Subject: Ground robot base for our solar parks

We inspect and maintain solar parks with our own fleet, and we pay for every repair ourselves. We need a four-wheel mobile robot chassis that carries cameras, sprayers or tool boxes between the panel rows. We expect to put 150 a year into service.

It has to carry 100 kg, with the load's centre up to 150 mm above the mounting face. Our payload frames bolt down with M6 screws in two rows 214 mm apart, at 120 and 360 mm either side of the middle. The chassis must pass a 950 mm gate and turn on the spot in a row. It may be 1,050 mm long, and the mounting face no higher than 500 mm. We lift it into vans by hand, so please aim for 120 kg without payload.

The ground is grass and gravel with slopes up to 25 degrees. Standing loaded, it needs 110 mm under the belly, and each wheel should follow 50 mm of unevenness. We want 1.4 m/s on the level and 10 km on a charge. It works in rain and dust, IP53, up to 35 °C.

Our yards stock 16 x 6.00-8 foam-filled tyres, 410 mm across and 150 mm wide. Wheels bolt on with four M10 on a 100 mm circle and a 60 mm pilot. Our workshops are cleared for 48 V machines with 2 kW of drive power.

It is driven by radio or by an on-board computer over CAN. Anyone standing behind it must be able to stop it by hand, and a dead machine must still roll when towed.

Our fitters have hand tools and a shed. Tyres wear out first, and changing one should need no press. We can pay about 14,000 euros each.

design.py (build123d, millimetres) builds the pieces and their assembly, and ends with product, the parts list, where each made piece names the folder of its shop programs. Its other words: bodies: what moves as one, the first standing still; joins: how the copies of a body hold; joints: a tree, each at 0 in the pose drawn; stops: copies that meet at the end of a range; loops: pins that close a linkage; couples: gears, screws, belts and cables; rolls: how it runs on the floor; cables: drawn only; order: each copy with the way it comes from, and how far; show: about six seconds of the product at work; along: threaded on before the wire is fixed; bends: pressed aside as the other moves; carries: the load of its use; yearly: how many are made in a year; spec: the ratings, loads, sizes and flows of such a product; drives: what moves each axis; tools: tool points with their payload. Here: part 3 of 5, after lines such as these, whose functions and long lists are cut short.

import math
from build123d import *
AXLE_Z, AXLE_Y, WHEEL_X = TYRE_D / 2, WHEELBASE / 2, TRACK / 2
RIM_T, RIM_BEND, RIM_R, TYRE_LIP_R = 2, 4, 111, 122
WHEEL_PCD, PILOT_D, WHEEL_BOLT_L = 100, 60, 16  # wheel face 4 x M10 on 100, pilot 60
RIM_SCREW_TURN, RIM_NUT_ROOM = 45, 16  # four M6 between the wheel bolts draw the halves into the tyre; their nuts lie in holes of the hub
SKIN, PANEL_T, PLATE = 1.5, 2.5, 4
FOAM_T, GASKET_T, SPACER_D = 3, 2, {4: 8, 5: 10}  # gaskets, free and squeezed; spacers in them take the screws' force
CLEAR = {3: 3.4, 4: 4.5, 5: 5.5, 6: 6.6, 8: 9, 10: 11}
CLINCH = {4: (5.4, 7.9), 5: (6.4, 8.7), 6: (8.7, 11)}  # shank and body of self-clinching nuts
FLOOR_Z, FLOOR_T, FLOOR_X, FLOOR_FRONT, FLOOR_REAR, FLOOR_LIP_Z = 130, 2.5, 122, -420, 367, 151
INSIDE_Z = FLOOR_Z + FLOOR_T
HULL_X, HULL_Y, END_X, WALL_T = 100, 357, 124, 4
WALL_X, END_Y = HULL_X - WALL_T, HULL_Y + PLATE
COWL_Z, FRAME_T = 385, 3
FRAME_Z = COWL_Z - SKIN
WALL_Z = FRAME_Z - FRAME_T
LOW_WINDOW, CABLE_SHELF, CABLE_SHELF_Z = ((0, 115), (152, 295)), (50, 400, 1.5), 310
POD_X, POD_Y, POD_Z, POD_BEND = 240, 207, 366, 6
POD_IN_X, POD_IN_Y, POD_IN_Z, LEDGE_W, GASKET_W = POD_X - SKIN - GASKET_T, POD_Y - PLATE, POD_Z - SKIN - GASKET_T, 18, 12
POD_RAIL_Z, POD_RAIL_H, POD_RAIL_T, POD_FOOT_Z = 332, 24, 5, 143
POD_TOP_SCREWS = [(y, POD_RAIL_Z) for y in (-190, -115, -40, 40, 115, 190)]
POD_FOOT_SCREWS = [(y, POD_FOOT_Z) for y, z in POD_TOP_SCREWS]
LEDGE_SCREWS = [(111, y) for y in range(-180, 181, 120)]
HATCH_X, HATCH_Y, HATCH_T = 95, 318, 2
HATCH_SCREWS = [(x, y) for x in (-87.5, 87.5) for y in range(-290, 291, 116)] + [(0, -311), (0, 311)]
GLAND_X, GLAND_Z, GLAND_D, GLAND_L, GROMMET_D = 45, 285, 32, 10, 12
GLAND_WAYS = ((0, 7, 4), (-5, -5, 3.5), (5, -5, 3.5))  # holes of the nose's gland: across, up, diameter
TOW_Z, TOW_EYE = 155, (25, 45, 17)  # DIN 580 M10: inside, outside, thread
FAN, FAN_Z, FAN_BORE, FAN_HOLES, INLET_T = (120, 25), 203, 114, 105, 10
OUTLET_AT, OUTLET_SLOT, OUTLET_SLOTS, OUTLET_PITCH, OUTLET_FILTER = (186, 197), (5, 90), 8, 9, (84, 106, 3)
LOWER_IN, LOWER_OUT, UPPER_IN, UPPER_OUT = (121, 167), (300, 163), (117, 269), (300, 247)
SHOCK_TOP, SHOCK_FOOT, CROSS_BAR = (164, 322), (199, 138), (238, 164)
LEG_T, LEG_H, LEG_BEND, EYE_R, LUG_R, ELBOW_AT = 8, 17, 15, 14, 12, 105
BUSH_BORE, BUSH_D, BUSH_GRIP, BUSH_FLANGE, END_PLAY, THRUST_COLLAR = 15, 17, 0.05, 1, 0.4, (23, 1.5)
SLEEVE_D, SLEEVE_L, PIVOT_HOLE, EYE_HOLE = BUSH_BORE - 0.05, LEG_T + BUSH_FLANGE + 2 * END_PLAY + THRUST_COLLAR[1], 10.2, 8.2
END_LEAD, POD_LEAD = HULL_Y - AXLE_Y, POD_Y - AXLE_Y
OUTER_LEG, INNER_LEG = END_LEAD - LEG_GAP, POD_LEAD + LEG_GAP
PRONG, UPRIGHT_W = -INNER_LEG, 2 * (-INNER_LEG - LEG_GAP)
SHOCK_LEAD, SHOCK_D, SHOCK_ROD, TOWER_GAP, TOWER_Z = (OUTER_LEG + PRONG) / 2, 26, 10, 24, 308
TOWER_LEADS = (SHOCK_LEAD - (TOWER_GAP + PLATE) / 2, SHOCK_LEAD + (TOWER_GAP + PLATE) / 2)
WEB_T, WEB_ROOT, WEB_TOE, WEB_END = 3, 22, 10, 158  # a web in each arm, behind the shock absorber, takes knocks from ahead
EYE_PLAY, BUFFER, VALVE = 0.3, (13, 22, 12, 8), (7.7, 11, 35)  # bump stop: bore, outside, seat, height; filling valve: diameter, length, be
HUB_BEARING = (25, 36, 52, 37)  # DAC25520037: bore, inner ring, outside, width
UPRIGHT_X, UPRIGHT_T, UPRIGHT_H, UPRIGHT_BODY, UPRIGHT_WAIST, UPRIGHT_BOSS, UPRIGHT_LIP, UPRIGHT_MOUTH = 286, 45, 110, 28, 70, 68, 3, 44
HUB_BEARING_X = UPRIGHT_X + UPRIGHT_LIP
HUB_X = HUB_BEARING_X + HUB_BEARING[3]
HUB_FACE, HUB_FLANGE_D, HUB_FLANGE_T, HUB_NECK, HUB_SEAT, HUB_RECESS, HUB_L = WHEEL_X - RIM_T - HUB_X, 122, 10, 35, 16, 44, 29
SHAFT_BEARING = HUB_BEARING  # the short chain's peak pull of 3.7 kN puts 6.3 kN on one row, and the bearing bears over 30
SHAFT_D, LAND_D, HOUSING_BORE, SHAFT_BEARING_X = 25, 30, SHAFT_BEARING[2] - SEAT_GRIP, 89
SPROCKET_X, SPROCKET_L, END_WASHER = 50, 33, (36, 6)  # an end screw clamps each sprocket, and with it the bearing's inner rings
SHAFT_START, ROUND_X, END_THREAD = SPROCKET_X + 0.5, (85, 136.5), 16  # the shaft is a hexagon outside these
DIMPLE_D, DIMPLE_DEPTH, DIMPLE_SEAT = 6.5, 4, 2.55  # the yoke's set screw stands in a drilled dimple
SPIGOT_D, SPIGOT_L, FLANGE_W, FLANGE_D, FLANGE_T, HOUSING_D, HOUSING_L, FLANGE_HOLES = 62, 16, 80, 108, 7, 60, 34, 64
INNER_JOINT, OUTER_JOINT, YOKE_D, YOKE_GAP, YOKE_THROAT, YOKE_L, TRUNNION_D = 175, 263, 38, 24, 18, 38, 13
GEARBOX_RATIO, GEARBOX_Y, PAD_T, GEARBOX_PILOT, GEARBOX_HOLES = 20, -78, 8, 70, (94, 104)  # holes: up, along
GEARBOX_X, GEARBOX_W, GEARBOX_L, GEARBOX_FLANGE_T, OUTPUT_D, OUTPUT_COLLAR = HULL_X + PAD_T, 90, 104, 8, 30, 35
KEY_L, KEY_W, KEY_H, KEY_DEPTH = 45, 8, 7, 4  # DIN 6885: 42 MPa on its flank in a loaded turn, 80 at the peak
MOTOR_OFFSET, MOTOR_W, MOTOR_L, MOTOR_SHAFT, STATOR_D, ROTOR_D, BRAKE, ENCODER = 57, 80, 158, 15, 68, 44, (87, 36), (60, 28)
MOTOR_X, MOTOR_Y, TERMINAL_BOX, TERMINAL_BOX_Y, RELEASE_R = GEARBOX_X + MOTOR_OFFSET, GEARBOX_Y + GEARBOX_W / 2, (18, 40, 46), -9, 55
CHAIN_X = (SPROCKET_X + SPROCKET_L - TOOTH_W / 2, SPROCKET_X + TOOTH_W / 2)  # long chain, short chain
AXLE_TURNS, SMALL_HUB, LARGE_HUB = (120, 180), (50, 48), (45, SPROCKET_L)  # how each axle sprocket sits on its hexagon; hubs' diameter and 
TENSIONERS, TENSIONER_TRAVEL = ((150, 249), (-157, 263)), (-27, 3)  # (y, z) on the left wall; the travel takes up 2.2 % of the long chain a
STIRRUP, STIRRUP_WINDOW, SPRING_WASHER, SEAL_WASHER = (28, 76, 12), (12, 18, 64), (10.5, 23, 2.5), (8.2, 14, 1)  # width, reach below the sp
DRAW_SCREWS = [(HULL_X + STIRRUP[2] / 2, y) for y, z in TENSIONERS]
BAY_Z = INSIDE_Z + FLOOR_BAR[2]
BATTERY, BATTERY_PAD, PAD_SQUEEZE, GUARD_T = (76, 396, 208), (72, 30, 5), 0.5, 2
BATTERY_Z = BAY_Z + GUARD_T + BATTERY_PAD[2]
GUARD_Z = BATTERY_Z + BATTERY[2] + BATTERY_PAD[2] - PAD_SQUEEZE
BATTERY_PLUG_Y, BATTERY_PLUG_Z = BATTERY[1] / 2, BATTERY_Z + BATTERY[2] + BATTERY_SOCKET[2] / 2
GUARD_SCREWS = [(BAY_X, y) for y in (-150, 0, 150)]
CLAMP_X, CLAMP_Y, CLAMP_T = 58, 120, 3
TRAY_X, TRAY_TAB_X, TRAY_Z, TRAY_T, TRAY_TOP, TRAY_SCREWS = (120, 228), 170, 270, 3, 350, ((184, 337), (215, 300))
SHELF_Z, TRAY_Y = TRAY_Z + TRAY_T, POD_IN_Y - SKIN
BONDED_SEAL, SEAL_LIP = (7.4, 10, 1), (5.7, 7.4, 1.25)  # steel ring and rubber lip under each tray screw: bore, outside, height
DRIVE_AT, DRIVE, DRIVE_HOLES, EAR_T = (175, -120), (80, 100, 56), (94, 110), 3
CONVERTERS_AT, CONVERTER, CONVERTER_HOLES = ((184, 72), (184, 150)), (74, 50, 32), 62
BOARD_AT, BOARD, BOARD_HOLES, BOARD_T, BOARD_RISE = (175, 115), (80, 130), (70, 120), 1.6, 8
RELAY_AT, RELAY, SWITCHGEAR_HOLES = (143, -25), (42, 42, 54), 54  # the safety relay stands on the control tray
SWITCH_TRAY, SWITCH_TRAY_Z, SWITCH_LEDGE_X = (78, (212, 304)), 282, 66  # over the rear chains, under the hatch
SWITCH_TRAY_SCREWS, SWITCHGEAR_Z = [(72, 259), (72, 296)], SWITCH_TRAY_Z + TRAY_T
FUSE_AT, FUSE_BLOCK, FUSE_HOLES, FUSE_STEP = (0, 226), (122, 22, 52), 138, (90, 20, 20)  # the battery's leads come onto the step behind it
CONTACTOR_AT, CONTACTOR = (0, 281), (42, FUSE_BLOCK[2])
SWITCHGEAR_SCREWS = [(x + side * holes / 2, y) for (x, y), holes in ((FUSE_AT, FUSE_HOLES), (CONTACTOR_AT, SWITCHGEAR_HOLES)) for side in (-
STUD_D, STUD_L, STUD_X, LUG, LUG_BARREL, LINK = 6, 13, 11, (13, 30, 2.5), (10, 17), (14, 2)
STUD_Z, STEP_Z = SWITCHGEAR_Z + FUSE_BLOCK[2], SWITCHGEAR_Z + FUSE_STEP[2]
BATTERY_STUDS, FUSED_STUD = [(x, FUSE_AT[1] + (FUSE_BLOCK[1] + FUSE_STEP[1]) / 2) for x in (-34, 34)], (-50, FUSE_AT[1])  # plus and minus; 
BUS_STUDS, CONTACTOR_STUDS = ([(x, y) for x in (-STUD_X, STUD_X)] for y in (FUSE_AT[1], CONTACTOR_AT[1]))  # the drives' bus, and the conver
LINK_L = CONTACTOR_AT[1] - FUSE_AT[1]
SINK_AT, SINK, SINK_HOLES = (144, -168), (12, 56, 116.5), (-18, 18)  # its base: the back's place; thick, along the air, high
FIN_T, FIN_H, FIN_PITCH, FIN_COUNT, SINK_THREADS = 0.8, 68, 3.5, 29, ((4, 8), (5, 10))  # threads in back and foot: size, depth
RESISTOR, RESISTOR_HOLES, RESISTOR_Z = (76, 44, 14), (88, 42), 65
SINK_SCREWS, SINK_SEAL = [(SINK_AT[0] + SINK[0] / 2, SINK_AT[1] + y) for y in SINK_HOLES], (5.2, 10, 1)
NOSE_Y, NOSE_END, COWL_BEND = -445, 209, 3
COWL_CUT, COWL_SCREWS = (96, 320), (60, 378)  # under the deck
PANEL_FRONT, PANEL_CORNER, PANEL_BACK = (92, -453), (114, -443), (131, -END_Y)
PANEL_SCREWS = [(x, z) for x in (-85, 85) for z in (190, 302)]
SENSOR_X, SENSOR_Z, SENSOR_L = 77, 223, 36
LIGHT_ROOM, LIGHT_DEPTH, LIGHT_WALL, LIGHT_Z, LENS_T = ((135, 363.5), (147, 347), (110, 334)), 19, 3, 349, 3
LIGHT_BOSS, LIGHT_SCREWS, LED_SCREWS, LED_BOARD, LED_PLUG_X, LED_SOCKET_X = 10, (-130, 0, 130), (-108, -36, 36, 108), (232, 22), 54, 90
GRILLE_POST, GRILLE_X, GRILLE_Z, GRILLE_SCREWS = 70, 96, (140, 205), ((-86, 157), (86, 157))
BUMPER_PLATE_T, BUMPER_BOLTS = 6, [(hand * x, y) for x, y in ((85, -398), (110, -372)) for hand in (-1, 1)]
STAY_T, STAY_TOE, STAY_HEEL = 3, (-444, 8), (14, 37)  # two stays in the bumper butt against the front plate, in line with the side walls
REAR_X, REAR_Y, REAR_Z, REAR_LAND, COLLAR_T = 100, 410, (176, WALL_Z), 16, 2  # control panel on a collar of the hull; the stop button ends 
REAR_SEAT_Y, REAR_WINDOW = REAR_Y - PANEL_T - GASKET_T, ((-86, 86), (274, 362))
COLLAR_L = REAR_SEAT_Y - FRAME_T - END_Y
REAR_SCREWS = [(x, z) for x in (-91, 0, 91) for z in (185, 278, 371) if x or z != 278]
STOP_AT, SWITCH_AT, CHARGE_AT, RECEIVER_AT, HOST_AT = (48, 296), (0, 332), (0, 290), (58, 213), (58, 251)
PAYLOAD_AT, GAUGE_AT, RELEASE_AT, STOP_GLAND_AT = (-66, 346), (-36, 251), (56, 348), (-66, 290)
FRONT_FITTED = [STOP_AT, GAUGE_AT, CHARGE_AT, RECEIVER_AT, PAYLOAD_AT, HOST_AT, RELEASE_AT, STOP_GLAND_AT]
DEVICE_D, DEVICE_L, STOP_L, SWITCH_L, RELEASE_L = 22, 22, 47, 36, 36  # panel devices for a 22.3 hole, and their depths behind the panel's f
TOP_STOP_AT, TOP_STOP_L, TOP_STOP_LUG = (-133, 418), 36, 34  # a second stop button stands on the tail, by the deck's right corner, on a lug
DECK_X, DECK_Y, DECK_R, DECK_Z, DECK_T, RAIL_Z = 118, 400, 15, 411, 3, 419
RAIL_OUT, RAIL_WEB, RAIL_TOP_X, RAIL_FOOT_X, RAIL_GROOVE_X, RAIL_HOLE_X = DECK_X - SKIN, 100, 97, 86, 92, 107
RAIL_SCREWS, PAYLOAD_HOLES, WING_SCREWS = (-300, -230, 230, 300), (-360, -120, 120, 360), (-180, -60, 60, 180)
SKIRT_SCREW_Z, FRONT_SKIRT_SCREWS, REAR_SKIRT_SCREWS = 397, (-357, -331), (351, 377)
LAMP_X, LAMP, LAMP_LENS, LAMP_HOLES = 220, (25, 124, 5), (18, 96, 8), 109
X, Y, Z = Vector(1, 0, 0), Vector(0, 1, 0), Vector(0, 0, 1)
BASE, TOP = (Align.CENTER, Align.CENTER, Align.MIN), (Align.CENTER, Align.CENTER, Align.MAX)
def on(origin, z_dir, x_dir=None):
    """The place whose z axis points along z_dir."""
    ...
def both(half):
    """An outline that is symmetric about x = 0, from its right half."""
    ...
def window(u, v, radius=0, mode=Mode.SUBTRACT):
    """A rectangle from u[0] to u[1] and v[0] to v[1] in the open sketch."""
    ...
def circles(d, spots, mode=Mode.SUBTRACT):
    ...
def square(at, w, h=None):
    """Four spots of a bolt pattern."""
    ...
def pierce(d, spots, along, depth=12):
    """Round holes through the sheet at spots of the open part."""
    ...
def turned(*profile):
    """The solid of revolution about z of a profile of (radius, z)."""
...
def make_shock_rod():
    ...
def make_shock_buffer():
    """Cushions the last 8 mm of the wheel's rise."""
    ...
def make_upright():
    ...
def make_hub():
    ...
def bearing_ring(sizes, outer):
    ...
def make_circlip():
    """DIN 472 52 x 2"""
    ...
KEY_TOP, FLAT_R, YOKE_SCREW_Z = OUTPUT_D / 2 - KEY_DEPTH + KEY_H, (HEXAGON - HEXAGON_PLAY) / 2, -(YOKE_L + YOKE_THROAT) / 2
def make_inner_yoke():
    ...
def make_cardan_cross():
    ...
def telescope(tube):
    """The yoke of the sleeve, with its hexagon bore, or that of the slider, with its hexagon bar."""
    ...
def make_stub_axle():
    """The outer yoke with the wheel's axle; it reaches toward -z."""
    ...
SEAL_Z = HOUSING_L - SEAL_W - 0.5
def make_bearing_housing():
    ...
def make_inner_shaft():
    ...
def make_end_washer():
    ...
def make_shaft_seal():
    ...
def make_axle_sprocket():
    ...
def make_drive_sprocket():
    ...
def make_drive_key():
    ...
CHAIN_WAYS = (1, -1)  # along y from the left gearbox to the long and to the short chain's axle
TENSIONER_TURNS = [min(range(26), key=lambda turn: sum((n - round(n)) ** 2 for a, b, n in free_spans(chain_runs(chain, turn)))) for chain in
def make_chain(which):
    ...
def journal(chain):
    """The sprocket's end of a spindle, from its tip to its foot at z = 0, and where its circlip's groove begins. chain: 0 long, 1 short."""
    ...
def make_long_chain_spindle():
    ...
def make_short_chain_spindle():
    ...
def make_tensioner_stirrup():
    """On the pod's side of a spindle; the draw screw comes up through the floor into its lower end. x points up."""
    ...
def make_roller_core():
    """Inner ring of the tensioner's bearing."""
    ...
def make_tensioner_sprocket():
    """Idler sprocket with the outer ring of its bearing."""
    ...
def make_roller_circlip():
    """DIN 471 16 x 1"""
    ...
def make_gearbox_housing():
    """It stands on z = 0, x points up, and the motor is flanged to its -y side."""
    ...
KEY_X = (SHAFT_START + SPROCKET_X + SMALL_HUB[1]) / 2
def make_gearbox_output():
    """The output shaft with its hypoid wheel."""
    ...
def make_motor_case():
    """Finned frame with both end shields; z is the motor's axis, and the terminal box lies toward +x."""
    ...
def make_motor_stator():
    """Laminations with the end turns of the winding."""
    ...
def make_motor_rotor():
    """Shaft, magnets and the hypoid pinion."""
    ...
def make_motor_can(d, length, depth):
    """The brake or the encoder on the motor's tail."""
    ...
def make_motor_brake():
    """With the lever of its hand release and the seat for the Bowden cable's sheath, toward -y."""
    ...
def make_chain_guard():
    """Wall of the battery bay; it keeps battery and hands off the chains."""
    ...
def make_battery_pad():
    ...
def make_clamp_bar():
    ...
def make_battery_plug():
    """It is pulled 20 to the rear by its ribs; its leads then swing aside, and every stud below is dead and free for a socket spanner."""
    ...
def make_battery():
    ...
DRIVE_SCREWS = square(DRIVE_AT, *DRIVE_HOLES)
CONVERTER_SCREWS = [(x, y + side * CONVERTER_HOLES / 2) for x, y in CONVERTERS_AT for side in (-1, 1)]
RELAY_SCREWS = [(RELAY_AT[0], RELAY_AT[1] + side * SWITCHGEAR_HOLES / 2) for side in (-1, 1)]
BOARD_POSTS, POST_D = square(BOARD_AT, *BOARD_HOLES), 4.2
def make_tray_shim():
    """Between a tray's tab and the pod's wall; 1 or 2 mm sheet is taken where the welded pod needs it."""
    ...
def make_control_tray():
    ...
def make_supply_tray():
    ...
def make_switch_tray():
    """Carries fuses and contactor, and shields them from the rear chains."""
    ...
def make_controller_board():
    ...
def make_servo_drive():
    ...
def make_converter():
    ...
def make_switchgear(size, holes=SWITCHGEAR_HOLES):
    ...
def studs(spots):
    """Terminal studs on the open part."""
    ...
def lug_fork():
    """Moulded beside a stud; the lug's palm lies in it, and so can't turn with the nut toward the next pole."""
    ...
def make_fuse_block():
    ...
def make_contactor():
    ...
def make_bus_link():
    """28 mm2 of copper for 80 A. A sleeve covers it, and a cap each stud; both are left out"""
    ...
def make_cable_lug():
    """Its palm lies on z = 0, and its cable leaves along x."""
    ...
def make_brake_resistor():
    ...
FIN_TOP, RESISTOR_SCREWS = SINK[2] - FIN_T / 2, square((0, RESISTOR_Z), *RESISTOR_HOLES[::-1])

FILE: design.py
def make_heat_sink():
    """Skived; it stands on z = 0 with its back on x = 0. Its 0.22 m2 of fins pass 3.8 W/K to a fifth of the fan's air, which then leaves the hull."""
    base, length, height = SINK
    with BuildPart() as sink:
        with BuildSketch(Plane.XZ):
            window((0, base), (0, height), mode=Mode.ADD)
            with Locations(*[(base + FIN_H / 2, FIN_TOP - k * FIN_PITCH) for k in range(FIN_COUNT)]):
                Rectangle(FIN_H, FIN_T)
        extrude(amount=length / 2, both=True)
        with Locations(*[on((0, *p), -X) for p in RESISTOR_SCREWS]):
            add(tapped(*SINK_THREADS[0]), mode=Mode.SUBTRACT)
        with Locations(*[on((base / 2, y, 0), -Z) for y in SINK_HOLES]):
            add(tapped(*SINK_THREADS[1]), mode=Mode.SUBTRACT)
    return sink.part


def fan_frame(t):
    """The square frame of the fan or of its filter, in the open part."""
    with BuildSketch() as frame:
        RectangleRounded(FAN[0], FAN[0], 6)
        Circle(FAN_BORE / 2, mode=Mode.SUBTRACT)
        circles(CLEAR[4], square((0, 0), FAN_HOLES))
    extrude(frame.sketch, amount=t)


def make_fan():
    """Frame, motor and finger guard; its blades are left out"""
    with BuildPart() as fan:
        fan_frame(FAN[1])
        Cylinder(22, FAN[1], align=BASE)
        with BuildSketch(Plane.XY.offset(FAN[1])):
            with GridLocations(9.5, 0, 11, 1):
                Rectangle(2, FAN[0])
        extrude(amount=-2)
    return fan.part


def make_inlet_filter():
    """Louvred cover over a filter mat, which is left out"""
    with BuildPart() as cover:
        fan_frame(INLET_T)
        with BuildSketch(Plane.XY.offset(INLET_T)):
            with GridLocations(0, 8, 1, 12):
                Rectangle(FAN[0], 3)
        extrude(amount=-3)
    return cover.part


def make_outlet_filter():
    """Self-adhesive frame with a water-repellent mesh, which is drawn as bars"""
    with BuildPart() as frame:
        with BuildSketch():
            RectangleRounded(*OUTLET_FILTER[:2], 4)
            with GridLocations(0, 6, 1, 15):
                Rectangle(OUTLET_FILTER[0] - 14, 4, mode=Mode.SUBTRACT)
        extrude(amount=OUTLET_FILTER[2])
    return frame.part


SENSOR_HEAD = [(12.5, 0), (12.5, 2), (11.5, 3), (9.5, 3), (9.5, 2.5)]
STOP_HEAD = [(14.75, 0), (14.75, 11), (10, 11), (10, 24), (20, 24), (20, 33), (14, 39)]
RELEASE_HEAD = [(14, 0), (14, 3), (6, 3), (6, 12), (13, 16), (13, 22), (11, 24)]
TOP_STOP_HEAD, GLAND_HEAD = [(15, 0), (15, 5), (10, 5), (10, 10), (20, 10), (20, 17), (14, 21)], [(13, 0), (13, 4), (12, 5)]
GAUGE_HEAD, RECEIVER_HEAD = [(15, 0), (15, 3), (14, 4)], [(20, 0), (20, 9), (16, 14)]


def make_panel_device(depth, *head):
    """A device with an M22 neck, reaching depth behind the panel's face at z = 0. head: its profile in front."""
    with BuildPart() as device:
        add(turned((0, -depth), (DEVICE_D / 2 - 1, -depth), (DEVICE_D / 2, 1 - depth), (DEVICE_D / 2, 0), *head, (0, head[-1][1])))
    return device.part


def make_socket(shell, contacts):
    """A panel socket whose contacts lie sunk in an insert with a keyway."""
    outside, mouth = (d / 2 for d in shell)
    with BuildPart() as socket:
        add(make_panel_device(DEVICE_L, (14, 0), (14, 3), (outside, 3), (outside, 12), (mouth, 12), (mouth, 3), (mouth - 2, 3), (mouth - 2, 11)))
        with BuildSketch(Plane.XY.offset(3)):
            for d, across, up in contacts:
                circles(d, [(across, up)], Mode.ADD)
            circles(1.5, [(0, mouth - 2)], Mode.ADD)
        extrude(amount=9, mode=Mode.SUBTRACT)
    return socket.part


def make_stop_gland():
    with BuildPart() as gland:
        add(make_panel_device(GLAND_L, *GLAND_HEAD))
        Hole(5 / 2)
    return gland.part


def make_main_switch():
    """Battery isolator; it comes from behind the panel."""
    with BuildPart() as switch:
        add(turned((0, -SWITCH_L), (20, -SWITCH_L), (22, 2 - SWITCH_L), (22, -PANEL_T), (DEVICE_D / 2, -PANEL_T), (DEVICE_D / 2, 8), (0, 8)))
        Box(20, 6, 24, align=BASE)
        poles = [on((side * STUD_X, 0, -SWITCH_L), -Z, X * side) for side in (-1, 1)]
        studs(poles)
        add([pole * lug_fork() for pole in poles])
    return switch.part


def make_gland(ways):
    """Flat cable entry with an M32 x 1.5 neck; it seals and grips each cable."""
    r = GLAND_D / 2
    with BuildPart() as gland:
        add(turned((0, -5), (r + 2, -5), (r + 3, -4), (r + 3, 0), (r, 0), (r, GLAND_L - 1), (r - 1, GLAND_L), (0, GLAND_L)))
        for across, up, d in ways:
            pierce(d, [(up, across, 0)], Z, 2 * GLAND_L)
    return gland.part


def make_grommet(bore):
    r = GROMMET_D / 2
    with BuildPart() as grommet:
        add(turned((bore / 2, -2), (r - 0.5, -2), (r + 1, -0.5), (r + 1, 0), (r, 0), (r, SKIN), (r + 2.5, SKIN), (r + 2.5, SKIN + 2), (bore / 2, SKIN + 2)))
    return grommet.part


# ---------------------------------------------------------------- warning lamp, bought as one unit

def make_lamp_base():
    with BuildPart() as base:
        with BuildSketch():
            RectangleRounded(*LAMP[:2], 8)
        extrude(amount=LAMP[2])
        fillet(base.edges().group_by(Axis.Z)[-1], 2)
        with Locations((0, 0, LAMP[2])), GridLocations(0, LAMP_HOLES, 1, 2):
            CounterBoreHole(CLEAR[4] / 2, 4.2, 3)
    return base.part


def make_lamp_lens():
    """One of its two lenses."""
    w, length, h = LAMP_LENS[0], LAMP_LENS[1] / 2, LAMP_LENS[2]
    with BuildPart() as lens:
        Box(w, length, h, align=(Align.CENTER, Align.MIN, Align.MIN))
        fillet(lens.edges().filter_by(lambda e: e.center().Z > 1 and e.center().Y > 1), 5)
    return lens.part


# ---------------------------------------------------------------- standard fasteners

HEADS = {"ISO7380": {3: (5.7, 1.65, 2), 4: (7.6, 2.2, 2.5), 5: (9.5, 2.75, 3), 6: (10.5, 3.3, 4), 8: (14, 4.4, 5), 10: (17.5, 5.5, 6)},  # across, high, key
         "ISO4762": {8: (13, 8, 6), 10: (16, 10, 8)}, "ISO10642": {6: (13.44, 3.72, 4), 8: (17.92, 4.96, 5)}, "ISO4026": {6: (6, 0, 3)}, "TAPPING": {2.9: (5.5, 2.4, 0), 3.5: (6.6, 2.9, 0)}}

LOCK_NUTS = {6: (6, 10, 5.2, (4.7, 5.2), (4, 7)), 8: (8, 13, 6.8, (6.1, 6.8), (5.2, 9.2)), 10: (10, 16, 8.4, (7.5, 8.4), (6.4, 11.4))}  # ISO 7040
AXLE_NUT, PANEL_NUT, GLAND_NUT = (16, 24, 16, (17.25, 0), (17.25, 2.4), (12, 4.7)), (DEVICE_D, 26, 4), (GLAND_D, 36, 4)


def hexagon(flats, z, height, mode=Mode.ADD):
    with BuildSketch(Plane.XY.offset(z)) as section:
        RegularPolygon(flats / 2, 6, major_radius=False)
    extrude(section.sketch, amount=height, mode=mode)


def make_screw(name):
    """A screw by its standard name, such as "ISO7380 M5x8"."""
    family, size = name.split()
    m, length = map(float, size.lstrip("M").split("x"))
    across, high, key = HEADS[family][m]
    r, top = across / 2, 0 if family in ("ISO10642", "ISO4026") else high
    head = {"ISO7380": [(m / 2, 0), (r, 0), (r, 0.15 * high), (0.9 * r, 0.4 * high), (0.7 * r, 0.75 * high), (0.4 * r, high)], "ISO4762": [(m / 2, 0), (r, 0), (r, 0.9 * high), (r - 0.09 * m, high)],
            "ISO10642": [(m / 2, -high), (r, 0)], "TAPPING": [(m / 2, 0), (r, 0), (r, 0.58 * high), (0.67 * r, high)]}.get(family, [(m / 2, 0)])
    tip = [(0.1 * m, -length), (m / 2, 0.8 * m - length)] if family == "TAPPING" else [(m / 2 - 0.6, -length), (m / 2, 0.6 - length)]
    with BuildPart() as screw:
        add(turned((0, -length), *tip, *head, (0, head[-1][1])))
        if key:
            hexagon(key, top, -0.6 * (high or key), Mode.SUBTRACT)
    return screw.part


def make_wheel_bolt():
    """DIN 6921 M10 x 16"""
    with BuildPart() as bolt:
        add(turned((0, -WHEEL_BOLT_L), (4.4, -WHEEL_BOLT_L), (5, 0.6 - WHEEL_BOLT_L), (5, 0), (11.15, 0), (11.15, 1.5), (7.5, 3), (0, 3)))
        hexagon(15, 0, 9.2)
    return bolt.part


def make_nut(m, flats, high, *rim):
    """A hexagon nut; rim: the profile of its flange or of its collar for the nylon ring."""
    with BuildPart() as nut:
        hexagon(flats, 0, high)
        if rim:
            add(turned((0, rim[0][1]), *rim, (0, rim[-1][1])))
        Hole(m / 2)
    return nut.part


def make_clinch_nut(m):
    (shank, body), high = CLINCH[m], 4 if m == 6 else 2
    with BuildPart() as nut:
        add(turned((m / 2, -0.9), (shank / 2, -0.9), (shank / 2, 0), (body / 2, 0), (body / 2, high), (m / 2, high)))
    return nut.part


def make_ring(bore, outside, length):
    """A washer, a spacer or a clinch standoff."""
    with BuildPart() as ring:
        Cylinder(outside / 2, length, align=BASE)
        Hole(bore / 2)
    return ring.part


def make_grille_post():
    with BuildPart() as post:
        hexagon(10, 0, GRILLE_POST)
        Cylinder(3, 10, align=TOP)
        with Locations((0, 0, GRILLE_POST)):
            Cylinder(3, 12, align=TOP, mode=Mode.SUBTRACT)
    return post.part

# ---------------------------------------------------------------- where the copies stand

CORNERS = {"front left": (1, -1), "rear left": (1, 1), "front right": (-1, -1), "rear right": (-1, 1)}
SIDES = {"left": Location(), "right": Rot(0, 0, 180)}  # the right drive is the left one turned round
HERE = [Location()]
SCREWS = {
    "Housing screw": "ISO7380 M5x12", "Axle end screw": "ISO10642 M8x20", "Gearbox screw": "ISO4762 M8x16", "Drive end screw": "ISO10642 M8x20", "Yoke set screw": "ISO4026 M6x10",
    "Pivot screw": "ISO7380 M10x30", "Upright bolt": "ISO4762 M10x120", "Top eye bolt": "ISO4762 M8x45", "Foot eye bolt": "ISO4762 M8x65",
    "Guard screw": "ISO7380 M5x8", "Clamp screw": "ISO7380 M5x10", "Switchgear screw": "ISO7380 M4x10", "Tray screw": "ISO7380 M5x12",
    "Shelf screw": "ISO7380 M4x10", "Board screw": "ISO7380 M3x6", "Pod screw": "ISO7380 M5x10", "Hatch screw": "ISO7380 M4x8", "Nose panel screw": "ISO7380 M4x8",
    "Cowl screw": "ISO7380 M4x6", "LED board screw": "TAPPING 2.9x9.5", "Light screw": "TAPPING 3.5x9.5", "Grille screw": "ISO7380 M6x10", "Bumper screw": "ISO7380 M6x10",
    "Rear panel screw": "ISO7380 M4x10", "Skirt screw": "ISO7380 M5x10", "Wing screw": "ISO7380 M5x25", "Rail screw": "ISO10642 M6x45", "Lamp screw": "ISO7380 M4x8",
    "Tensioner screw": "ISO7380 M10x30", "Draw screw": "ISO7380 M8x70", "Rim screw": "ISO7380 M6x20", "Ledge screw": "ISO7380 M4x8", "Fan screw": "ISO7380 M4x40",
    "Resistor screw": "ISO7380 M4x10", "Sink screw": "ISO7380 M5x12", "Switch tray screw": "ISO7380 M5x8",
}


def screw_length(name):
    return float(SCREWS[name].split("x")[-1])


def spot(c, point, lead=0):
    return Vector(c[0] * point[0], c[1] * (AXLE_Y + lead), point[1])


def axle(c, x, way=1, up=Z):
    """On a corner's axle; z points outward, or with way = -1 inward."""
    return on(spot(c, (x, AXLE_Z)), X * c[0] * way, up)


def pivot(c, point, lead, way):
    """On a pivot; z points to the nearer end of the robot, or with way = -1 to its middle."""
    return on(spot(c, point, lead), Y * c[1] * way, Z)


def lower_leg(c, lead):
    return on(spot(c, (0, 0), lead), -Y * c[0], X * c[0])


def upper_leg(c, lead):
    return on(spot(c, UPPER_IN, lead), Y * c[1], spot(c, UPPER_OUT) - spot(c, UPPER_IN))


def shock_end(c, point):
    up = spot(c, SHOCK_TOP) - spot(c, SHOCK_FOOT)
    return on(spot(c, point, SHOCK_LEAD), up, Y.cross(up))


def inner_eyes(c, point):
    return [pivot(c, point, END_LEAD, 1), pivot(c, point, POD_LEAD, -1)]


def outer_eyes(c, point):
    return [pivot(c, point, side * UPRIGHT_W / 2, -side) for side in (1, -1)]


def clocked(at, z_dir, chain, turn):
    """For a sprocket of a left chain, with a gap between its teeth at the angle turn."""
    return on(at, z_dir, Z.rotate(Axis.X, CHAIN_WAYS[chain] * turn))


def sprocket_place(c):
    chain = int(c[0] != c[1])
    return Rot(0, 0, 90 - 90 * c[0]) * clocked((SPROCKET_X + SPROCKET_L * (1 - chain), CHAIN_WAYS[chain] * AXLE_Y, AXLE_Z), X * (2 * chain - 1), chain, AXLE_TURNS[chain])


def web_place(c, root, tip, drop=0):
    """Along an arm from its inner pivot, with y toward the nearer end of the robot."""
    along = (spot(c, tip) - spot(c, root)).normalized()
    normal = along.cross(Y * c[1])
    return on(spot(c, root) - normal * math.copysign(drop, normal.Z), normal, along)


def rim_screws(c, x, way):
    return [axle(c, x) * Rot(0, 0, RIM_SCREW_TURN + 90 * k) * on((WHEEL_PCD / 2, 0, 0), Z * way) for k in range(4)]


def set_screw(name, tip, z):
    """Radial in a hub, along x, with its tip at the radius tip."""
    return on((tip + screw_length(name), 0, z), X)


def corners(places):
    return [place for c in CORNERS.values() for place in places(c)]


def sides(*places):
    return [turn * place for turn in SIDES.values() for place in places]


def flat(spots, z, way=Z):
    return [on((*p, z), way) for p in spots]


def end_face(spots, y, way):
    return [on((x, y, z), Y * way, X) for x, z in spots]


def wing_place(hand, y=0, rise=0):
    p, n = wing_top(LAMP_X, y) + WING_UP * rise, WING_UP
    return on((hand * p.X, p.Y, p.Z), (hand * n.X, 0, n.Z), (n.Z, 0, -hand * n.X))


HANDS, INNER_PIVOTS = (1, -1), (LOWER_IN, UPPER_IN)
GEARBOX, MOTOR = on((GEARBOX_X, GEARBOX_Y, AXLE_Z), X, Z), on((MOTOR_X, MOTOR_Y, AXLE_Z), Y, X)
DRIVE_SPROCKET, LIGHT = on((SPROCKET_X, GEARBOX_Y, AXLE_Z), X, Z), on((0, NOSE_Y, 0), -Y, X)
TRAY_NUTS = [(on((x, side * (TRAY_Y - TRAY_T), z), -Y * side), on((x, side * POD_Y, z), Y * side)) for side in (-1, 1) for x, z in TRAY_SCREWS]
SHELF_SCREWS = DRIVE_SCREWS + RELAY_SCREWS + [(-x, -y) for x, y in DRIVE_SCREWS + CONVERTER_SCREWS]
CLAMP_SCREWS, BOARD_Z = square((0, 0), 2 * CLAMP_X, 2 * CLAMP_Y), TRAY_Z + BOARD_RISE
SENSORS, GRILLE_Y, FAN_Y = both([(SENSOR_X, SENSOR_Z)]), -END_Y - GRILLE_POST, -END_Y - FAN[1]
RAIL_BOLTS, POD_SCREWS = [(hand * RAIL_HOLE_X, y) for hand in HANDS for y in RAIL_SCREWS], POD_TOP_SCREWS + POD_FOOT_SCREWS
ROLLERS, SPINDLES = [clocked((x, *p), X, k, TENSIONER_TURNS[k]) for k, (x, p) in enumerate(zip(CHAIN_X, TENSIONERS))], [on((WALL_X, *p), X, Z) for p in TENSIONERS]
STIRRUPS, HEAT_SINK = [place * Pos(0, 0, WALL_T) for place in SPINDLES], Pos(*SINK_AT, INSIDE_Z)
# Lugs: battery plus and minus, main fuse, contactor, and both sides of the main switch
LUGS = [*[on((*p, STEP_Z), Z, Y) for p in BATTERY_STUDS], on((*FUSED_STUD, STUD_Z), Z, Y), on((*CONTACTOR_STUDS[1], STUD_Z + LINK[1]), Z, X),
        *[on((SWITCH_AT[0] + side * STUD_X, REAR_Y - SWITCH_L, SWITCH_AT[1]), -Y, X * side) for side in (-1, 1)]]
PANEL_SEAT, END_WASHER_X = on((0, REAR_SEAT_Y, 0), -Y, X), SPROCKET_X - END_WASHER[1]

AT = {
    "Floor": HERE, "Side wall": sides(Pos(WALL_X, 0, 0)), "Front plate": [Pos(0, -HULL_Y, 0)], "Rear plate": [Pos(0, END_Y, 0)],
    "Pod wall": corners(lambda c: [Pos(0, c[1] * (POD_Y - PLATE / 2), 0) * Rot(0, 0, 90 - 90 * c[0])]),
    "Shock tower": [Pos(0, end * (AXLE_Y + lead), 0) for end in (-1, 1) for lead in TOWER_LEADS],
    "Top frame": [Pos(0, 0, WALL_Z)], "Gearbox pad": sides(on((HULL_X, GEARBOX_Y, AXLE_Z), X, Z)), "Pod rail": sides(Pos(POD_IN_X - POD_RAIL_T, 0, 0)),
    "Pod ledge": sides(Pos(0, 0, POD_IN_Z)), "Cable shelf": sides(Pos(0, 0, CABLE_SHELF_Z)),
    "Floor bar": [Pos(0, y, INSIDE_Z) for x, y in GUARD_SCREWS],
    "Switch ledge": [Pos(0, sum(y for x, y in SWITCH_TRAY_SCREWS) / 2, SWITCH_TRAY_Z) * turn for turn in SIDES.values()],
    "Panel collar": [Pos(0, END_Y + COLLAR_L / 2, 0) * turn for turn in SIDES.values()], "Panel frame": [PANEL_SEAT],
    "Tow eye": end_face([(0, TOW_Z)], END_Y, 1), "Tow eye nut": end_face([(0, TOW_Z)], HULL_Y, -1),
    "Pod nut": sides(*[on((POD_IN_X - FLOOR_T, *p), -X) for p in POD_FOOT_SCREWS]), "Grille nut": end_face(GRILLE_SCREWS, -HULL_Y, 1), "Rail nut": flat(RAIL_BOLTS, WALL_Z, -Z),
    # inner shafts
    "Bearing housing": corners(lambda c: [axle(c, HULL_X)]),
    "Housing screw": corners(lambda c: [axle(c, HULL_X + FLANGE_T) * Pos(*p) for p in square((0, 0), FLANGE_HOLES)]),
    "Inner shaft": corners(lambda c: [axle(c, SHAFT_START)]),
    "Shaft bearing inner ring": corners(lambda c: [axle(c, SHAFT_BEARING_X)]),
    "Shaft bearing outer ring": corners(lambda c: [axle(c, SHAFT_BEARING_X)]),
    "Shaft circlip": corners(lambda c: [axle(c, SHAFT_BEARING_X, -1)]),
    "Shaft seal": corners(lambda c: [axle(c, HULL_X + SEAL_Z)]),
    "Axle sprocket": corners(lambda c: [sprocket_place(c)]),
    "Sprocket spacer": corners(lambda c: [axle(c, SPROCKET_X + SPROCKET_L)]),
    "Axle end washer": corners(lambda c: [axle(c, END_WASHER_X, -1)]), "Axle end screw": corners(lambda c: [axle(c, END_WASHER_X, -1)]),
    # drives
    "Gearbox housing": sides(GEARBOX), "Gearbox output": sides(GEARBOX), "Motor case": sides(MOTOR), "Motor stator": sides(MOTOR), "Motor rotor": sides(MOTOR),
    "Motor brake": sides(MOTOR * Pos(0, 0, MOTOR_L)), "Motor encoder": sides(MOTOR * Pos(0, 0, MOTOR_L + BRAKE[1])),
    "Gearbox screw": sides(*[GEARBOX * Pos(*p, GEARBOX_FLANGE_T) for p in square((0, 0), *GEARBOX_HOLES)]),
    "Drive key": sides(DRIVE_SPROCKET * on((KEY_TOP - KEY_H, 0, KEY_X - SPROCKET_X), X, Z)), "Drive sprocket": sides(DRIVE_SPROCKET),
    "Drive end washer": sides(on((END_WASHER_X, GEARBOX_Y, AXLE_Z), -X)), "Drive end screw": sides(on((END_WASHER_X, GEARBOX_Y, AXLE_Z), -X)),
    "Long chain": sides(on((CHAIN_X[0], 0, 0), X, Y)), "Short chain": sides(on((CHAIN_X[1], 0, 0), X, Y)),
    "Long chain spindle": sides(SPINDLES[0]), "Short chain spindle": sides(SPINDLES[1]), "Tensioner stirrup": sides(*STIRRUPS),
    "Roller core": sides(*ROLLERS), "Tensioner sprocket": sides(*ROLLERS),
    "Roller circlip": sides(*[on((WALL_X + journal(k)[1], *p), -X) for k, p in enumerate(TENSIONERS)]),
    "Tensioner washer": sides(*[place * Pos(0, 0, STIRRUP[2]) for place in STIRRUPS]), "Tensioner screw": sides(*[place * Pos(0, 0, STIRRUP[2] + SPRING_WASHER[2]) for place in STIRRUPS]),
    "Draw screw seal": sides(*flat(DRAW_SCREWS, FLOOR_Z, -Z)), "Draw screw": sides(*flat(DRAW_SCREWS, FLOOR_Z - SEAL_WASHER[2], -Z)),
    # suspension
    "Lower outer leg": corners(lambda c: [lower_leg(c, OUTER_LEG)]), "Lower prong": corners(lambda c: [lower_leg(c, PRONG)]), "Lower inner leg": corners(lambda c: [lower_leg(c, INNER_LEG)]),
    "Cross bar": corners(lambda c: [pivot(c, CROSS_BAR, (OUTER_LEG + INNER_LEG) / 2, 1)]),
    "Bar plug": corners(lambda c: [pivot(c, CROSS_BAR, OUTER_LEG + LEG_T / 2, 1), pivot(c, CROSS_BAR, INNER_LEG - LEG_T / 2, -1)]),
    "Upper outer leg": corners(lambda c: [upper_leg(c, OUTER_LEG)]), "Upper prong": corners(lambda c: [upper_leg(c, PRONG)]), "Upper inner leg": corners(lambda c: [upper_leg(c, INNER_LEG)]),
    "Lower web": corners(lambda c: [web_place(c, LOWER_IN, CROSS_BAR)]), "Upper web": corners(lambda c: [web_place(c, UPPER_IN, UPPER_OUT, (LEG_H + WEB_T) / 2)]),
    "Lower bush": corners(lambda c: [eye * Pos(0, 0, -END_PLAY) for eye in inner_eyes(c, LOWER_IN) + outer_eyes(c, LOWER_OUT)]),
    "Upper bush": corners(lambda c: [eye * Pos(0, 0, -END_PLAY) for eye in inner_eyes(c, UPPER_IN) + outer_eyes(c, UPPER_OUT)]),
    "Pivot sleeve": corners(lambda c: inner_eyes(c, LOWER_IN) + outer_eyes(c, LOWER_OUT) + inner_eyes(c, UPPER_IN) + outer_eyes(c, UPPER_OUT)),
    "Pivot screw": corners(lambda c: [eye * Pos(0, 0, PLATE) for p in INNER_PIVOTS for eye in inner_eyes(c, p)]),
    "Pivot nut": corners(lambda c: [eye * Pos(0, 0, -SLEEVE_L) * Rot(180, 0, 0) for p in INNER_PIVOTS for eye in inner_eyes(c, p)]),
    "Upright bolt": corners(lambda c: [pivot(c, p, UPRIGHT_W / 2 + SLEEVE_L, 1) for p in (LOWER_OUT, UPPER_OUT)]),
    "Upright nut": corners(lambda c: [pivot(c, p, -UPRIGHT_W / 2 - SLEEVE_L, -1) for p in (LOWER_OUT, UPPER_OUT)]),
    "Shock head": corners(lambda c: [shock_end(c, SHOCK_TOP)]), "Shock body": corners(lambda c: [shock_end(c, SHOCK_TOP) * Rot(0, 0, 90 + 90 * c[1])]),
    "Shock rod": corners(lambda c: [shock_end(c, SHOCK_FOOT)]), "Shock buffer": corners(lambda c: [shock_end(c, SHOCK_FOOT) * Pos(0, 0, BUFFER[2])]),
    "Top eye sleeve": corners(lambda c: [pivot(c, SHOCK_TOP, SHOCK_LEAD, 1)]), "Foot eye sleeve": corners(lambda c: [pivot(c, SHOCK_FOOT, SHOCK_LEAD, 1)]),
    "Top eye bolt": corners(lambda c: [pivot(c, SHOCK_TOP, TOWER_LEADS[1] + PLATE / 2, 1)]), "Top eye nut": corners(lambda c: [pivot(c, SHOCK_TOP, TOWER_LEADS[0] - PLATE / 2, -1)]),
    "Foot eye bolt": corners(lambda c: [pivot(c, SHOCK_FOOT, OUTER_LEG + LEG_T / 2, 1)]), "Foot eye nut": corners(lambda c: [pivot(c, SHOCK_FOOT, PRONG - LEG_T / 2, -1)]),
    # half-shafts, hubs and wheels
    "Inner yoke": corners(lambda c: [axle(c, INNER_JOINT)]),
    "Yoke set screw": corners(lambda c: [axle(c, INNER_JOINT) * set_screw("Yoke set screw", FLAT_R - DIMPLE_SEAT, YOKE_SCREW_Z)]),
    "Cardan cross": corners(lambda c: [axle(c, INNER_JOINT), axle(c, OUTER_JOINT)]),
    "Cardan sleeve": corners(lambda c: [axle(c, INNER_JOINT, -1)]), "Cardan slider": corners(lambda c: [axle(c, OUTER_JOINT)]), "Stub axle": corners(lambda c: [axle(c, OUTER_JOINT, -1)]),
    "Upright": corners(lambda c: [axle(c, UPRIGHT_X)]),
    "Hub bearing inner ring": corners(lambda c: [axle(c, HUB_BEARING_X)]),
    "Hub bearing outer ring": corners(lambda c: [axle(c, HUB_BEARING_X)]),
    "Hub circlip": corners(lambda c: [axle(c, HUB_X)]),
    "Hub": corners(lambda c: [axle(c, HUB_X)]), "Axle nut": corners(lambda c: [axle(c, HUB_X + HUB_SEAT)]),
    "Rim half": corners(lambda c: [axle(c, WHEEL_X, -1), axle(c, WHEEL_X)]),
    "Rim screw": corners(lambda c: rim_screws(c, WHEEL_X + RIM_T, 1)), "Rim nut": corners(lambda c: rim_screws(c, WHEEL_X - RIM_T, -1)),
    "Tyre": corners(lambda c: [axle(c, WHEEL_X, -c[0], -Y)]),
    "Wheel bolt": corners(lambda c: [axle(c, WHEEL_X + RIM_T) * Rot(0, 0, 90 * k) * Pos(WHEEL_PCD / 2, 0) for k in range(4)]),
    # battery bay and electrics
    "Chain guard": sides(Location()), "Guard screw": sides(*flat(GUARD_SCREWS, BAY_Z + GUARD_T)),
    "Guard nut": flat(CLAMP_SCREWS[::-1], GUARD_Z - GUARD_T, -Z),
    "Battery pad": [Pos(0, y, BATTERY_Z - BATTERY_PAD[2]) for x, y in GUARD_SCREWS], "Battery": [Pos(0, 0, BATTERY_Z)],
    "Clamp pad": [Pos(0, y, GUARD_Z - BATTERY_PAD[2]) for y in (-CLAMP_Y, CLAMP_Y)], "Clamp bar": [Pos(0, y, GUARD_Z) for y in (-CLAMP_Y, CLAMP_Y)],
    "Clamp screw": flat(CLAMP_SCREWS, GUARD_Z + CLAMP_T),
    "Switch tray": [Pos(0, 0, SWITCH_TRAY_Z)], "Switch tray screw": flat(both(SWITCH_TRAY_SCREWS), SWITCHGEAR_Z),
    "Fuse block": [Pos(*FUSE_AT, SWITCHGEAR_Z)], "Contactor": [Pos(*CONTACTOR_AT, SWITCHGEAR_Z)], "Safety relay": [Pos(*RELAY_AT, SHELF_Z) * Rot(0, 0, 90)],
    "Switchgear nut": flat(SWITCHGEAR_SCREWS, SWITCH_TRAY_Z, -Z), "Switchgear screw": flat(SWITCHGEAR_SCREWS, SWITCHGEAR_Z + EAR_T),
    "Bus link": [Pos(x, y + LINK_L / 2, STUD_Z) for x, y in BUS_STUDS], "Cable lug": LUGS, "Battery plug": [Pos(0, BATTERY_PLUG_Y, BATTERY_PLUG_Z)],
    "Terminal nut": flat([*BUS_STUDS, CONTACTOR_STUDS[0]], STUD_Z + LINK[1]) + [lug * Pos(0, 0, LUG[2]) for lug in LUGS],
    "Heat sink": sides(HEAT_SINK), "Brake resistor": sides(HEAT_SINK * on((0, 0, RESISTOR_Z), -X, Z)), "Resistor screw": sides(*[HEAT_SINK * on((-EAR_T, *p), -X) for p in RESISTOR_SCREWS]),
    "Sink screw seal": sides(*flat(SINK_SCREWS, FLOOR_Z, -Z)), "Sink screw": sides(*flat(SINK_SCREWS, FLOOR_Z - SINK_SEAL[2], -Z)),
    "Fan": end_face([(0, FAN_Z)], FAN_Y, 1), "Inlet filter": end_face([(0, FAN_Z)], FAN_Y, -1), "Fan screw": end_face(square((0, FAN_Z), FAN_HOLES), FAN_Y - INLET_T, -1),
    "Outlet filter": corners(lambda c: end_face([(c[0] * OUTLET_AT[0], OUTLET_AT[1])], c[1] * POD_IN_Y, -c[1])),
    "Control tray": HERE, "Supply tray": [SIDES["right"]], "Tray shim": sides(*[Pos(0, side * (TRAY_Y + SKIN / 2), 0) for side in (-1, 1)]),
    "Tray nut": sides(*[nut for nut, seat in TRAY_NUTS]),
    "Tray seal ring": sides(*[seat for nut, seat in TRAY_NUTS]), "Tray seal lip": sides(*[seat * Pos(0, 0, (BONDED_SEAL[2] - SEAL_LIP[2]) / 2) for nut, seat in TRAY_NUTS]),
    "Tray screw": sides(*[seat * Pos(0, 0, BONDED_SEAL[2]) for nut, seat in TRAY_NUTS]),
    "Shelf nut": flat(SHELF_SCREWS, TRAY_Z, -Z), "Shelf screw": flat(SHELF_SCREWS, SHELF_Z + EAR_T),
    "Servo drive": sides(Pos(*DRIVE_AT, SHELF_Z)),
    "Converter 24 V": [SIDES["right"] * Pos(*CONVERTERS_AT[0], SHELF_Z)], "Converter 12 V": [SIDES["right"] * Pos(*CONVERTERS_AT[1], SHELF_Z)],
    "Board post": flat(BOARD_POSTS, TRAY_Z), "Controller board": [Pos(*BOARD_AT, BOARD_Z)], "Board screw": flat(BOARD_POSTS, BOARD_Z + BOARD_T),
    "Nose gland": [on((GLAND_X, -END_Y, GLAND_Z), Y, Z)], "Gland nut": [on((GLAND_X, -HULL_Y, GLAND_Z), Y, X)],
    # covers
    "Pod cover": sides(Location()), "Pod gasket": sides(Location()), "Pod grommet": sides(Pos(LAMP_X, 0, POD_Z - SKIN)),
    "Pod spacer": sides(*[on((POD_IN_X, *p), X) for p in POD_SCREWS]), "Pod screw": sides(*[on((POD_X, *p), X) for p in POD_SCREWS]),
    "Ledge spacer": sides(*flat(LEDGE_SCREWS, POD_IN_Z)), "Ledge screw": sides(*flat(LEDGE_SCREWS, POD_Z)),
    "Hatch": [Pos(0, 0, FRAME_Z + GASKET_T)], "Hatch gasket": [Pos(0, 0, FRAME_Z + GASKET_T - FOAM_T)],
    "Hatch spacer": flat(HATCH_SCREWS, FRAME_Z), "Hatch screw": flat(HATCH_SCREWS, FRAME_Z + GASKET_T + HATCH_T),
    "Nose panel": HERE, "Nose panel screw": end_face(PANEL_SCREWS, -END_Y - PANEL_T, -1),
    "Ultrasonic sensor": end_face(SENSORS, PANEL_FRONT[1], -1), "Sensor nut": [on((x, PANEL_FRONT[1] + PANEL_T, z), Y, Z) for x, z in SENSORS],
    "Nose cowl": HERE, "Tail cowl": HERE, "Cowl screw": flat(square((0, 0), 2 * COWL_SCREWS[0], 2 * COWL_SCREWS[1]), COWL_Z),
    "Light surround": [LIGHT], "Lens": [LIGHT * Pos(0, 0, LIGHT_DEPTH)], "LED board": [LIGHT * Pos(0, LIGHT_Z, LIGHT_BOSS)],
    "LED board screw": [LIGHT * Pos(x, LIGHT_Z, LIGHT_BOSS + BOARD_T) for x in LED_SCREWS],
    "Light grommet": end_face([(LED_PLUG_X, LIGHT_Z)], NOSE_Y, 1),
    "Light screw": end_face([(x, LIGHT_Z) for x in LIGHT_SCREWS], NOSE_Y + SKIN, 1),
    "Grille post": end_face(GRILLE_SCREWS, -END_Y, -1), "Grille": end_face([(0, 0)], GRILLE_Y, -1), "Grille screw": end_face(GRILLE_SCREWS, GRILLE_Y - SKIN, -1),
    "Bumper": HERE, "Bumper plate": [Pos(0, 0, INSIDE_Z)], "Bumper screw": flat(BUMPER_BOLTS, FLOOR_Z, -Z),
    "Bumper stay": [Pos(hand * (HULL_X - STAY_T / 2), 0, INSIDE_Z + BUMPER_PLATE_T) for hand in HANDS],
    "Rear panel": [PANEL_SEAT * Pos(0, 0, -GASKET_T - PANEL_T)], "Panel gasket": [PANEL_SEAT * Pos(0, 0, -GASKET_T)],
    "Panel spacer": end_face(REAR_SCREWS, REAR_SEAT_Y, 1), "Rear panel screw": end_face(REAR_SCREWS, REAR_Y, 1), "Brake release": end_face([RELEASE_AT], REAR_Y, 1),
    "Stop button": end_face([STOP_AT], REAR_Y, 1), "Main switch": end_face([SWITCH_AT], REAR_Y, 1), "Battery gauge": end_face([GAUGE_AT], REAR_Y, 1),
    "Charging socket": end_face([CHARGE_AT], REAR_Y, 1), "Radio receiver": end_face([RECEIVER_AT], REAR_Y, 1), "Payload socket": end_face([PAYLOAD_AT], REAR_Y, 1),
    "Host socket": end_face([HOST_AT], REAR_Y, 1), "Panel nut": end_face(FRONT_FITTED, REAR_Y - PANEL_T, -1) + end_face([SWITCH_AT], REAR_Y, 1),
    "Stop gland": end_face([STOP_GLAND_AT], REAR_Y, 1), "Top stop button": flat([TOP_STOP_AT], COWL_Z), "Top stop nut": flat([TOP_STOP_AT], WALL_Z, -Z),
    # deck
    "Left rail": HERE, "Right rail": HERE, "Deck plate": [Pos(0, 0, DECK_Z - DECK_T)], "Front skirt": HERE, "Rear skirt": HERE, "Left wing": HERE, "Right wing": HERE,
    "Skirt screw": [on((hand * DECK_X, y, SKIRT_SCREW_Z), X * hand) for hand in HANDS for y in SKIRT_SCREWS],
    "Wing clinch nut": [on((hand * (DECK_X + PANEL_T), y, SKIRT_SCREW_Z), X * hand) for hand in HANDS for y in WING_SCREWS],
    "Wing screw": [on((hand * RAIL_WEB, y, SKIRT_SCREW_Z), -X * hand) for hand in HANDS for y in WING_SCREWS],
    "Rail screw": flat(RAIL_BOLTS, RAIL_Z),
    "Lamp base": [wing_place(hand) for hand in HANDS],
    "Blue lens": [wing_place(hand, 0, LAMP[2]) * Rot(0, 0, 180) for hand in HANDS], "Red lens": [wing_place(hand, 0, LAMP[2]) for hand in HANDS],
    "Lamp nut": [wing_place(hand, side * LAMP_HOLES / 2, -PANEL_T) * Rot(180, 0, 0) for hand in HANDS for side in (-1, 1)],
    "Lamp screw": [wing_place(hand, side * LAMP_HOLES / 2, LAMP[2] - 3) for hand in HANDS for side in (-1, 1)],
}


def placed(name, piece):
    return [place * piece for place in AT[name]]


if __name__ == "__main__":
    assembly = Compound(children=[
        *placed("Floor", make_floor()),  # Floor
        *placed("Side wall", make_side_wall()),  # Side wall
        *placed("Front plate", make_front_plate()),  # Front plate
        *placed("Rear plate", make_rear_plate()),  # Rear plate
        *placed("Pod wall", make_pod_wall()),  # Pod wall
        *placed("Shock tower", make_shock_tower()),  # Shock tower
        *placed("Top frame", make_top_frame()),  # Top frame
        *placed("Gearbox pad", make_gearbox_pad()),  # Gearbox pad
        *placed("Pod rail", make_pod_rail()),  # Pod rail
        *placed("Pod ledge", make_pod_ledge()),  # Pod ledge
        *placed("Cable shelf", make_cable_shelf()),  # Cable shelf
        *placed("Floor bar", make_floor_bar()),  # Floor bar
        *placed("Switch ledge", make_switch_ledge()),  # Switch ledge
        *placed("Panel collar", make_panel_collar()),  # Panel collar
        *placed("Panel frame", make_panel_frame()),  # Panel frame
        *placed("Tow eye", make_tow_eye()),  # Tow eye
        *placed("Tow eye nut", make_nut(*LOCK_NUTS[10])),  # Tow eye nut
        *placed("Pod nut", make_clinch_nut(5)),  # Pod nut
        *placed("Grille nut", make_clinch_nut(6)),  # Grille nut
        *placed("Rail nut", make_clinch_nut(6)),  # Rail nut
        *placed("Bearing housing", make_bearing_housing()),  # Bearing housing
        *placed("Housing screw", make_screw(SCREWS["Housing screw"])),  # Housing screw
        *placed("Inner shaft", make_inner_shaft()),  # Inner shaft
        *placed("Shaft bearing inner ring", bearing_ring(SHAFT_BEARING, False)),  # Shaft bearing inner ring
        *placed("Shaft bearing outer ring", bearing_ring(SHAFT_BEARING, True)),  # Shaft bearing outer ring
        *placed("Shaft circlip", make_circlip()),  # Shaft circlip
        *placed("Shaft seal", make_shaft_seal()),  # Shaft seal
        *placed("Axle sprocket", make_axle_sprocket()),  # Axle sprocket
        *placed("Sprocket spacer", make_ring(SHAFT_D, 34, SHAFT_BEARING_X - SPROCKET_X - SPROCKET_L)),  # Sprocket spacer
        *placed("Axle end washer", make_end_washer()),  # Axle end washer
        *placed("Axle end screw", make_screw(SCREWS["Axle end screw"])),  # Axle end screw
        *placed("Gearbox housing", make_gearbox_housing()),  # Gearbox housing
        *placed("Gearbox output", make_gearbox_output()),  # Gearbox output
        *placed("Motor case", make_motor_case()),  # Motor case
        *placed("Motor stator", make_motor_stator()),  # Motor stator
        *placed("Motor rotor", make_motor_rotor()),  # Motor rotor
        *placed("Motor brake", make_motor_brake()),  # Motor brake
        *placed("Motor encoder", make_motor_can(*ENCODER, 15)),  # Motor encoder
        *placed("Gearbox screw", make_screw(SCREWS["Gearbox screw"])),  # Gearbox screw
        *placed("Drive key", make_drive_key()),  # Drive key
        *placed("Drive sprocket", make_drive_sprocket()),  # Drive sprocket

        *placed("Drive end washer", make_end_washer()),  # Drive end washer
        *placed("Drive end screw", make_screw(SCREWS["Drive end screw"])),  # Drive end screw
        *placed("Long chain", make_chain(0)),  # Long chain
        *placed("Short chain", make_chain(1)),  # Short chain
        *placed("Long chain spindle", make_long_chain_spindle()),  # Long chain spindle
        *placed("Short chain spindle", make_short_chain_spindle()),  # Short chain spindle
        *placed("Roller core", make_roller_core()),  # Roller core
        *placed("Tensioner sprocket", make_tensioner_sprocket()),  # Tensioner sprocket
        *placed("Roller circlip", make_roller_circlip()),  # Roller circlip
        *placed("Tensioner stirrup", make_tensioner_stirrup()),  # Tensioner stirrup
        *placed("Tensioner washer", make_ring(*SPRING_WASHER)),  # Tensioner washer
        *placed("Tensioner screw", make_screw(SCREWS["Tensioner screw"])),  # Tensioner screw
        *placed("Draw screw seal", make_ring(*SEAL_WASHER)),  # Draw screw seal
        *placed("Draw screw", make_screw(SCREWS["Draw screw"])),  # Draw screw
        *placed("Lower outer leg", make_lower_outer_leg()),  # Lower outer leg
        *placed("Lower prong", make_lower_prong()),  # Lower prong
        *placed("Lower inner leg", make_lower_inner_leg()),  # Lower inner leg
        *placed("Cross bar", make_cross_bar()),  # Cross bar
        *placed("Bar plug", make_bar_plug()),  # Bar plug
        *placed("Lower web", make_lower_web()),  # Lower web
        *placed("Upper outer leg", make_upper_outer_leg()),  # Upper outer leg
        *placed("Upper prong", make_upper_prong()),  # Upper prong
        *placed("Upper inner leg", make_upper_inner_leg()),  # Upper inner leg
        *placed("Upper web", make_upper_web()),  # Upper web
        *placed("Lower bush", make_pivot_bush()),  # Lower bush
        *placed("Upper bush", make_pivot_bush()),  # Upper bush
        *placed("Pivot sleeve", make_pivot_sleeve()),  # Pivot sleeve
        *placed("Pivot screw", make_screw(SCREWS["Pivot screw"])),  # Pivot screw
        *placed("Pivot nut", make_nut(*LOCK_NUTS[10])),  # Pivot nut
        *placed("Upright bolt", make_screw(SCREWS["Upright bolt"])),  # Upright bolt
        *placed("Upright nut", make_nut(*LOCK_NUTS[10])),  # Upright nut
        *placed("Shock head", make_shock_head()),  # Shock head
        *placed("Shock body", make_shock_body()),  # Shock body
        *placed("Shock rod", make_shock_rod()),  # Shock rod
        *placed("Shock buffer", make_shock_buffer()),  # Shock buffer
        *placed("Top eye sleeve", make_eye_sleeve(TOWER_GAP)),  # Top eye sleeve
        *placed("Foot eye sleeve", make_eye_sleeve(OUTER_LEG - PRONG - LEG_T)),  # Foot eye sleeve
        *placed("Top eye bolt", make_screw(SCREWS["Top eye bolt"])),  # Top eye bolt
        *placed("Top eye nut", make_nut(*LOCK_NUTS[8])),  # Top eye nut
        *placed("Foot eye bolt", make_screw(SCREWS["Foot eye bolt"])),  # Foot eye bolt
        *placed("Foot eye nut", make_nut(*LOCK_NUTS[8])),  # Foot eye nut
        *placed("Inner yoke", make_inner_yoke()),  # Inner yoke
        *placed("Yoke set screw", make_screw(SCREWS["Yoke set screw"])),  # Yoke set screw
        *placed("Cardan cross", make_cardan_cross()),  # Cardan cross
        *placed("Cardan sleeve", telescope(True)),  # Cardan sleeve
        *placed("Cardan slider", telescope(False)),  # Cardan slider
        *placed("Stub axle", make_stub_axle()),  # Stub axle
        *placed("Upright", make_upright()),  # Upright
        *placed("Hub bearing inner ring", bearing_ring(HUB_BEARING, False)),  # Hub bearing inner ring
        *placed("Hub bearing outer ring", bearing_ring(HUB_BEARING, True)),  # Hub bearing outer ring
        *placed("Hub circlip", make_circlip()),  # Hub circlip
        *placed("Hub", make_hub()),  # Hub
        *placed("Axle nut", make_nut(*AXLE_NUT)),  # Axle nut
        *placed("Rim half", make_rim_half()),  # Rim half
        *placed("Rim screw", make_screw(SCREWS["Rim screw"])),  # Rim screw
        *placed("Rim nut", make_nut(*LOCK_NUTS[6])),  # Rim nut
        *placed("Tyre", make_tyre()),  # Tyre
        *placed("Wheel bolt", make_wheel_bolt()),  # Wheel bolt
        *placed("Chain guard", make_chain_guard()),  # Chain guard
        *placed("Guard screw", make_screw(SCREWS["Guard screw"])),  # Guard screw
        *placed("Guard nut", make_clinch_nut(5)),  # Guard nut
        *placed("Battery pad", make_battery_pad()),  # Battery pad
        *placed("Battery", make_battery()),  # Battery
        *placed("Clamp pad", make_battery_pad()),  # Clamp pad
        *placed("Clamp bar", make_clamp_bar()),  # Clamp bar
        *placed("Clamp screw", make_screw(SCREWS["Clamp screw"])),  # Clamp screw
        *placed("Switch tray", make_switch_tray()),  # Switch tray
        *placed("Switch tray screw", make_screw(SCREWS["Switch tray screw"])),  # Switch tray screw
        *placed("Fuse block", make_fuse_block()),  # Fuse block
        *placed("Contactor", make_contactor()),  # Contactor
        *placed("Safety relay", make_switchgear(RELAY)),  # Safety relay
        *placed("Switchgear nut", make_clinch_nut(4)),  # Switchgear nut
        *placed("Switchgear screw", make_screw(SCREWS["Switchgear screw"])),  # Switchgear screw
        *placed("Bus link", make_bus_link()),  # Bus link
        *placed("Cable lug", make_cable_lug()),  # Cable lug
        *placed("Terminal nut", make_nut(*LOCK_NUTS[STUD_D])),  # Terminal nut
        *placed("Battery plug", make_battery_plug()),  # Battery plug
        *placed("Heat sink", make_heat_sink()),  # Heat sink
        *placed("Sink screw seal", make_ring(*SINK_SEAL)),  # Sink screw seal
        *placed("Sink screw", make_screw(SCREWS["Sink screw"])),  # Sink screw
        *placed("Brake resistor", make_brake_resistor()),  # Brake resistor
        *placed("Resistor screw", make_screw(SCREWS["Resistor screw"])),  # Resistor screw
        *placed("Fan", make_fan()),  # Fan
        *placed("Inlet filter", make_inlet_filter()),  # Inlet filter
        *placed("Fan screw", make_screw(SCREWS["Fan screw"])),  # Fan screw
        *placed("Outlet filter", make_outlet_filter()),  # Outlet filter
        *placed("Control tray", make_control_tray()),  # Control tray
        *placed("Supply tray", make_supply_tray()),  # Supply tray
        *placed("Tray shim", make_tray_shim()),  # Tray shim
        *placed("Tray nut", make_clinch_nut(5)),  # Tray nut
        *placed("Tray seal ring", make_ring(*BONDED_SEAL)),  # Tray seal ring
        *placed("Tray seal lip", make_ring(*SEAL_LIP)),  # Tray seal lip
        *placed("Tray screw", make_screw(SCREWS["Tray screw"])),  # Tray screw
        *placed("Shelf nut", make_clinch_nut(4)),  # Shelf nut
        *placed("Shelf screw", make_screw(SCREWS["Shelf screw"])),  # Shelf screw
        *placed("Servo drive", make_servo_drive()),  # Servo drive
        *placed("Converter 24 V", make_converter()),  # Converter 24 V
        *placed("Converter 12 V", make_converter()),  # Converter 12 V
        *placed("Board post", make_ring(3, POST_D, BOARD_RISE)),  # Board post
        *placed("Controller board", make_controller_board()),  # Controller board
        *placed("Board screw", make_screw(SCREWS["Board screw"])),  # Board screw
        *placed("Nose gland", make_gland(GLAND_WAYS)),  # Nose gland
        *placed("Gland nut", make_nut(*GLAND_NUT)),  # Gland nut
        *placed("Pod cover", make_pod_cover()),  # Pod cover
        *placed("Pod gasket", make_pod_gasket()),  # Pod gasket
        *placed("Pod grommet", make_grommet(3.5)),  # Pod grommet
        *placed("Pod spacer", make_ring(5.3, SPACER_D[5], GASKET_T)),  # Pod spacer
        *placed("Pod screw", make_screw(SCREWS["Pod screw"])),  # Pod screw
        *placed("Ledge spacer", make_ring(4.3, SPACER_D[4], GASKET_T)),  # Ledge spacer
        *placed("Ledge screw", make_screw(SCREWS["Ledge screw"])),  # Ledge screw
        *placed("Hatch", make_hatch()),  # Hatch
        *placed("Hatch gasket", make_hatch_gasket()),  # Hatch gasket
        *placed("Hatch spacer", make_ring(4.3, SPACER_D[4], GASKET_T)),  # Hatch spacer
        *placed("Hatch screw", make_screw(SCREWS["Hatch screw"])),  # Hatch screw
        *placed("Nose panel", make_nose_panel()),  # Nose panel
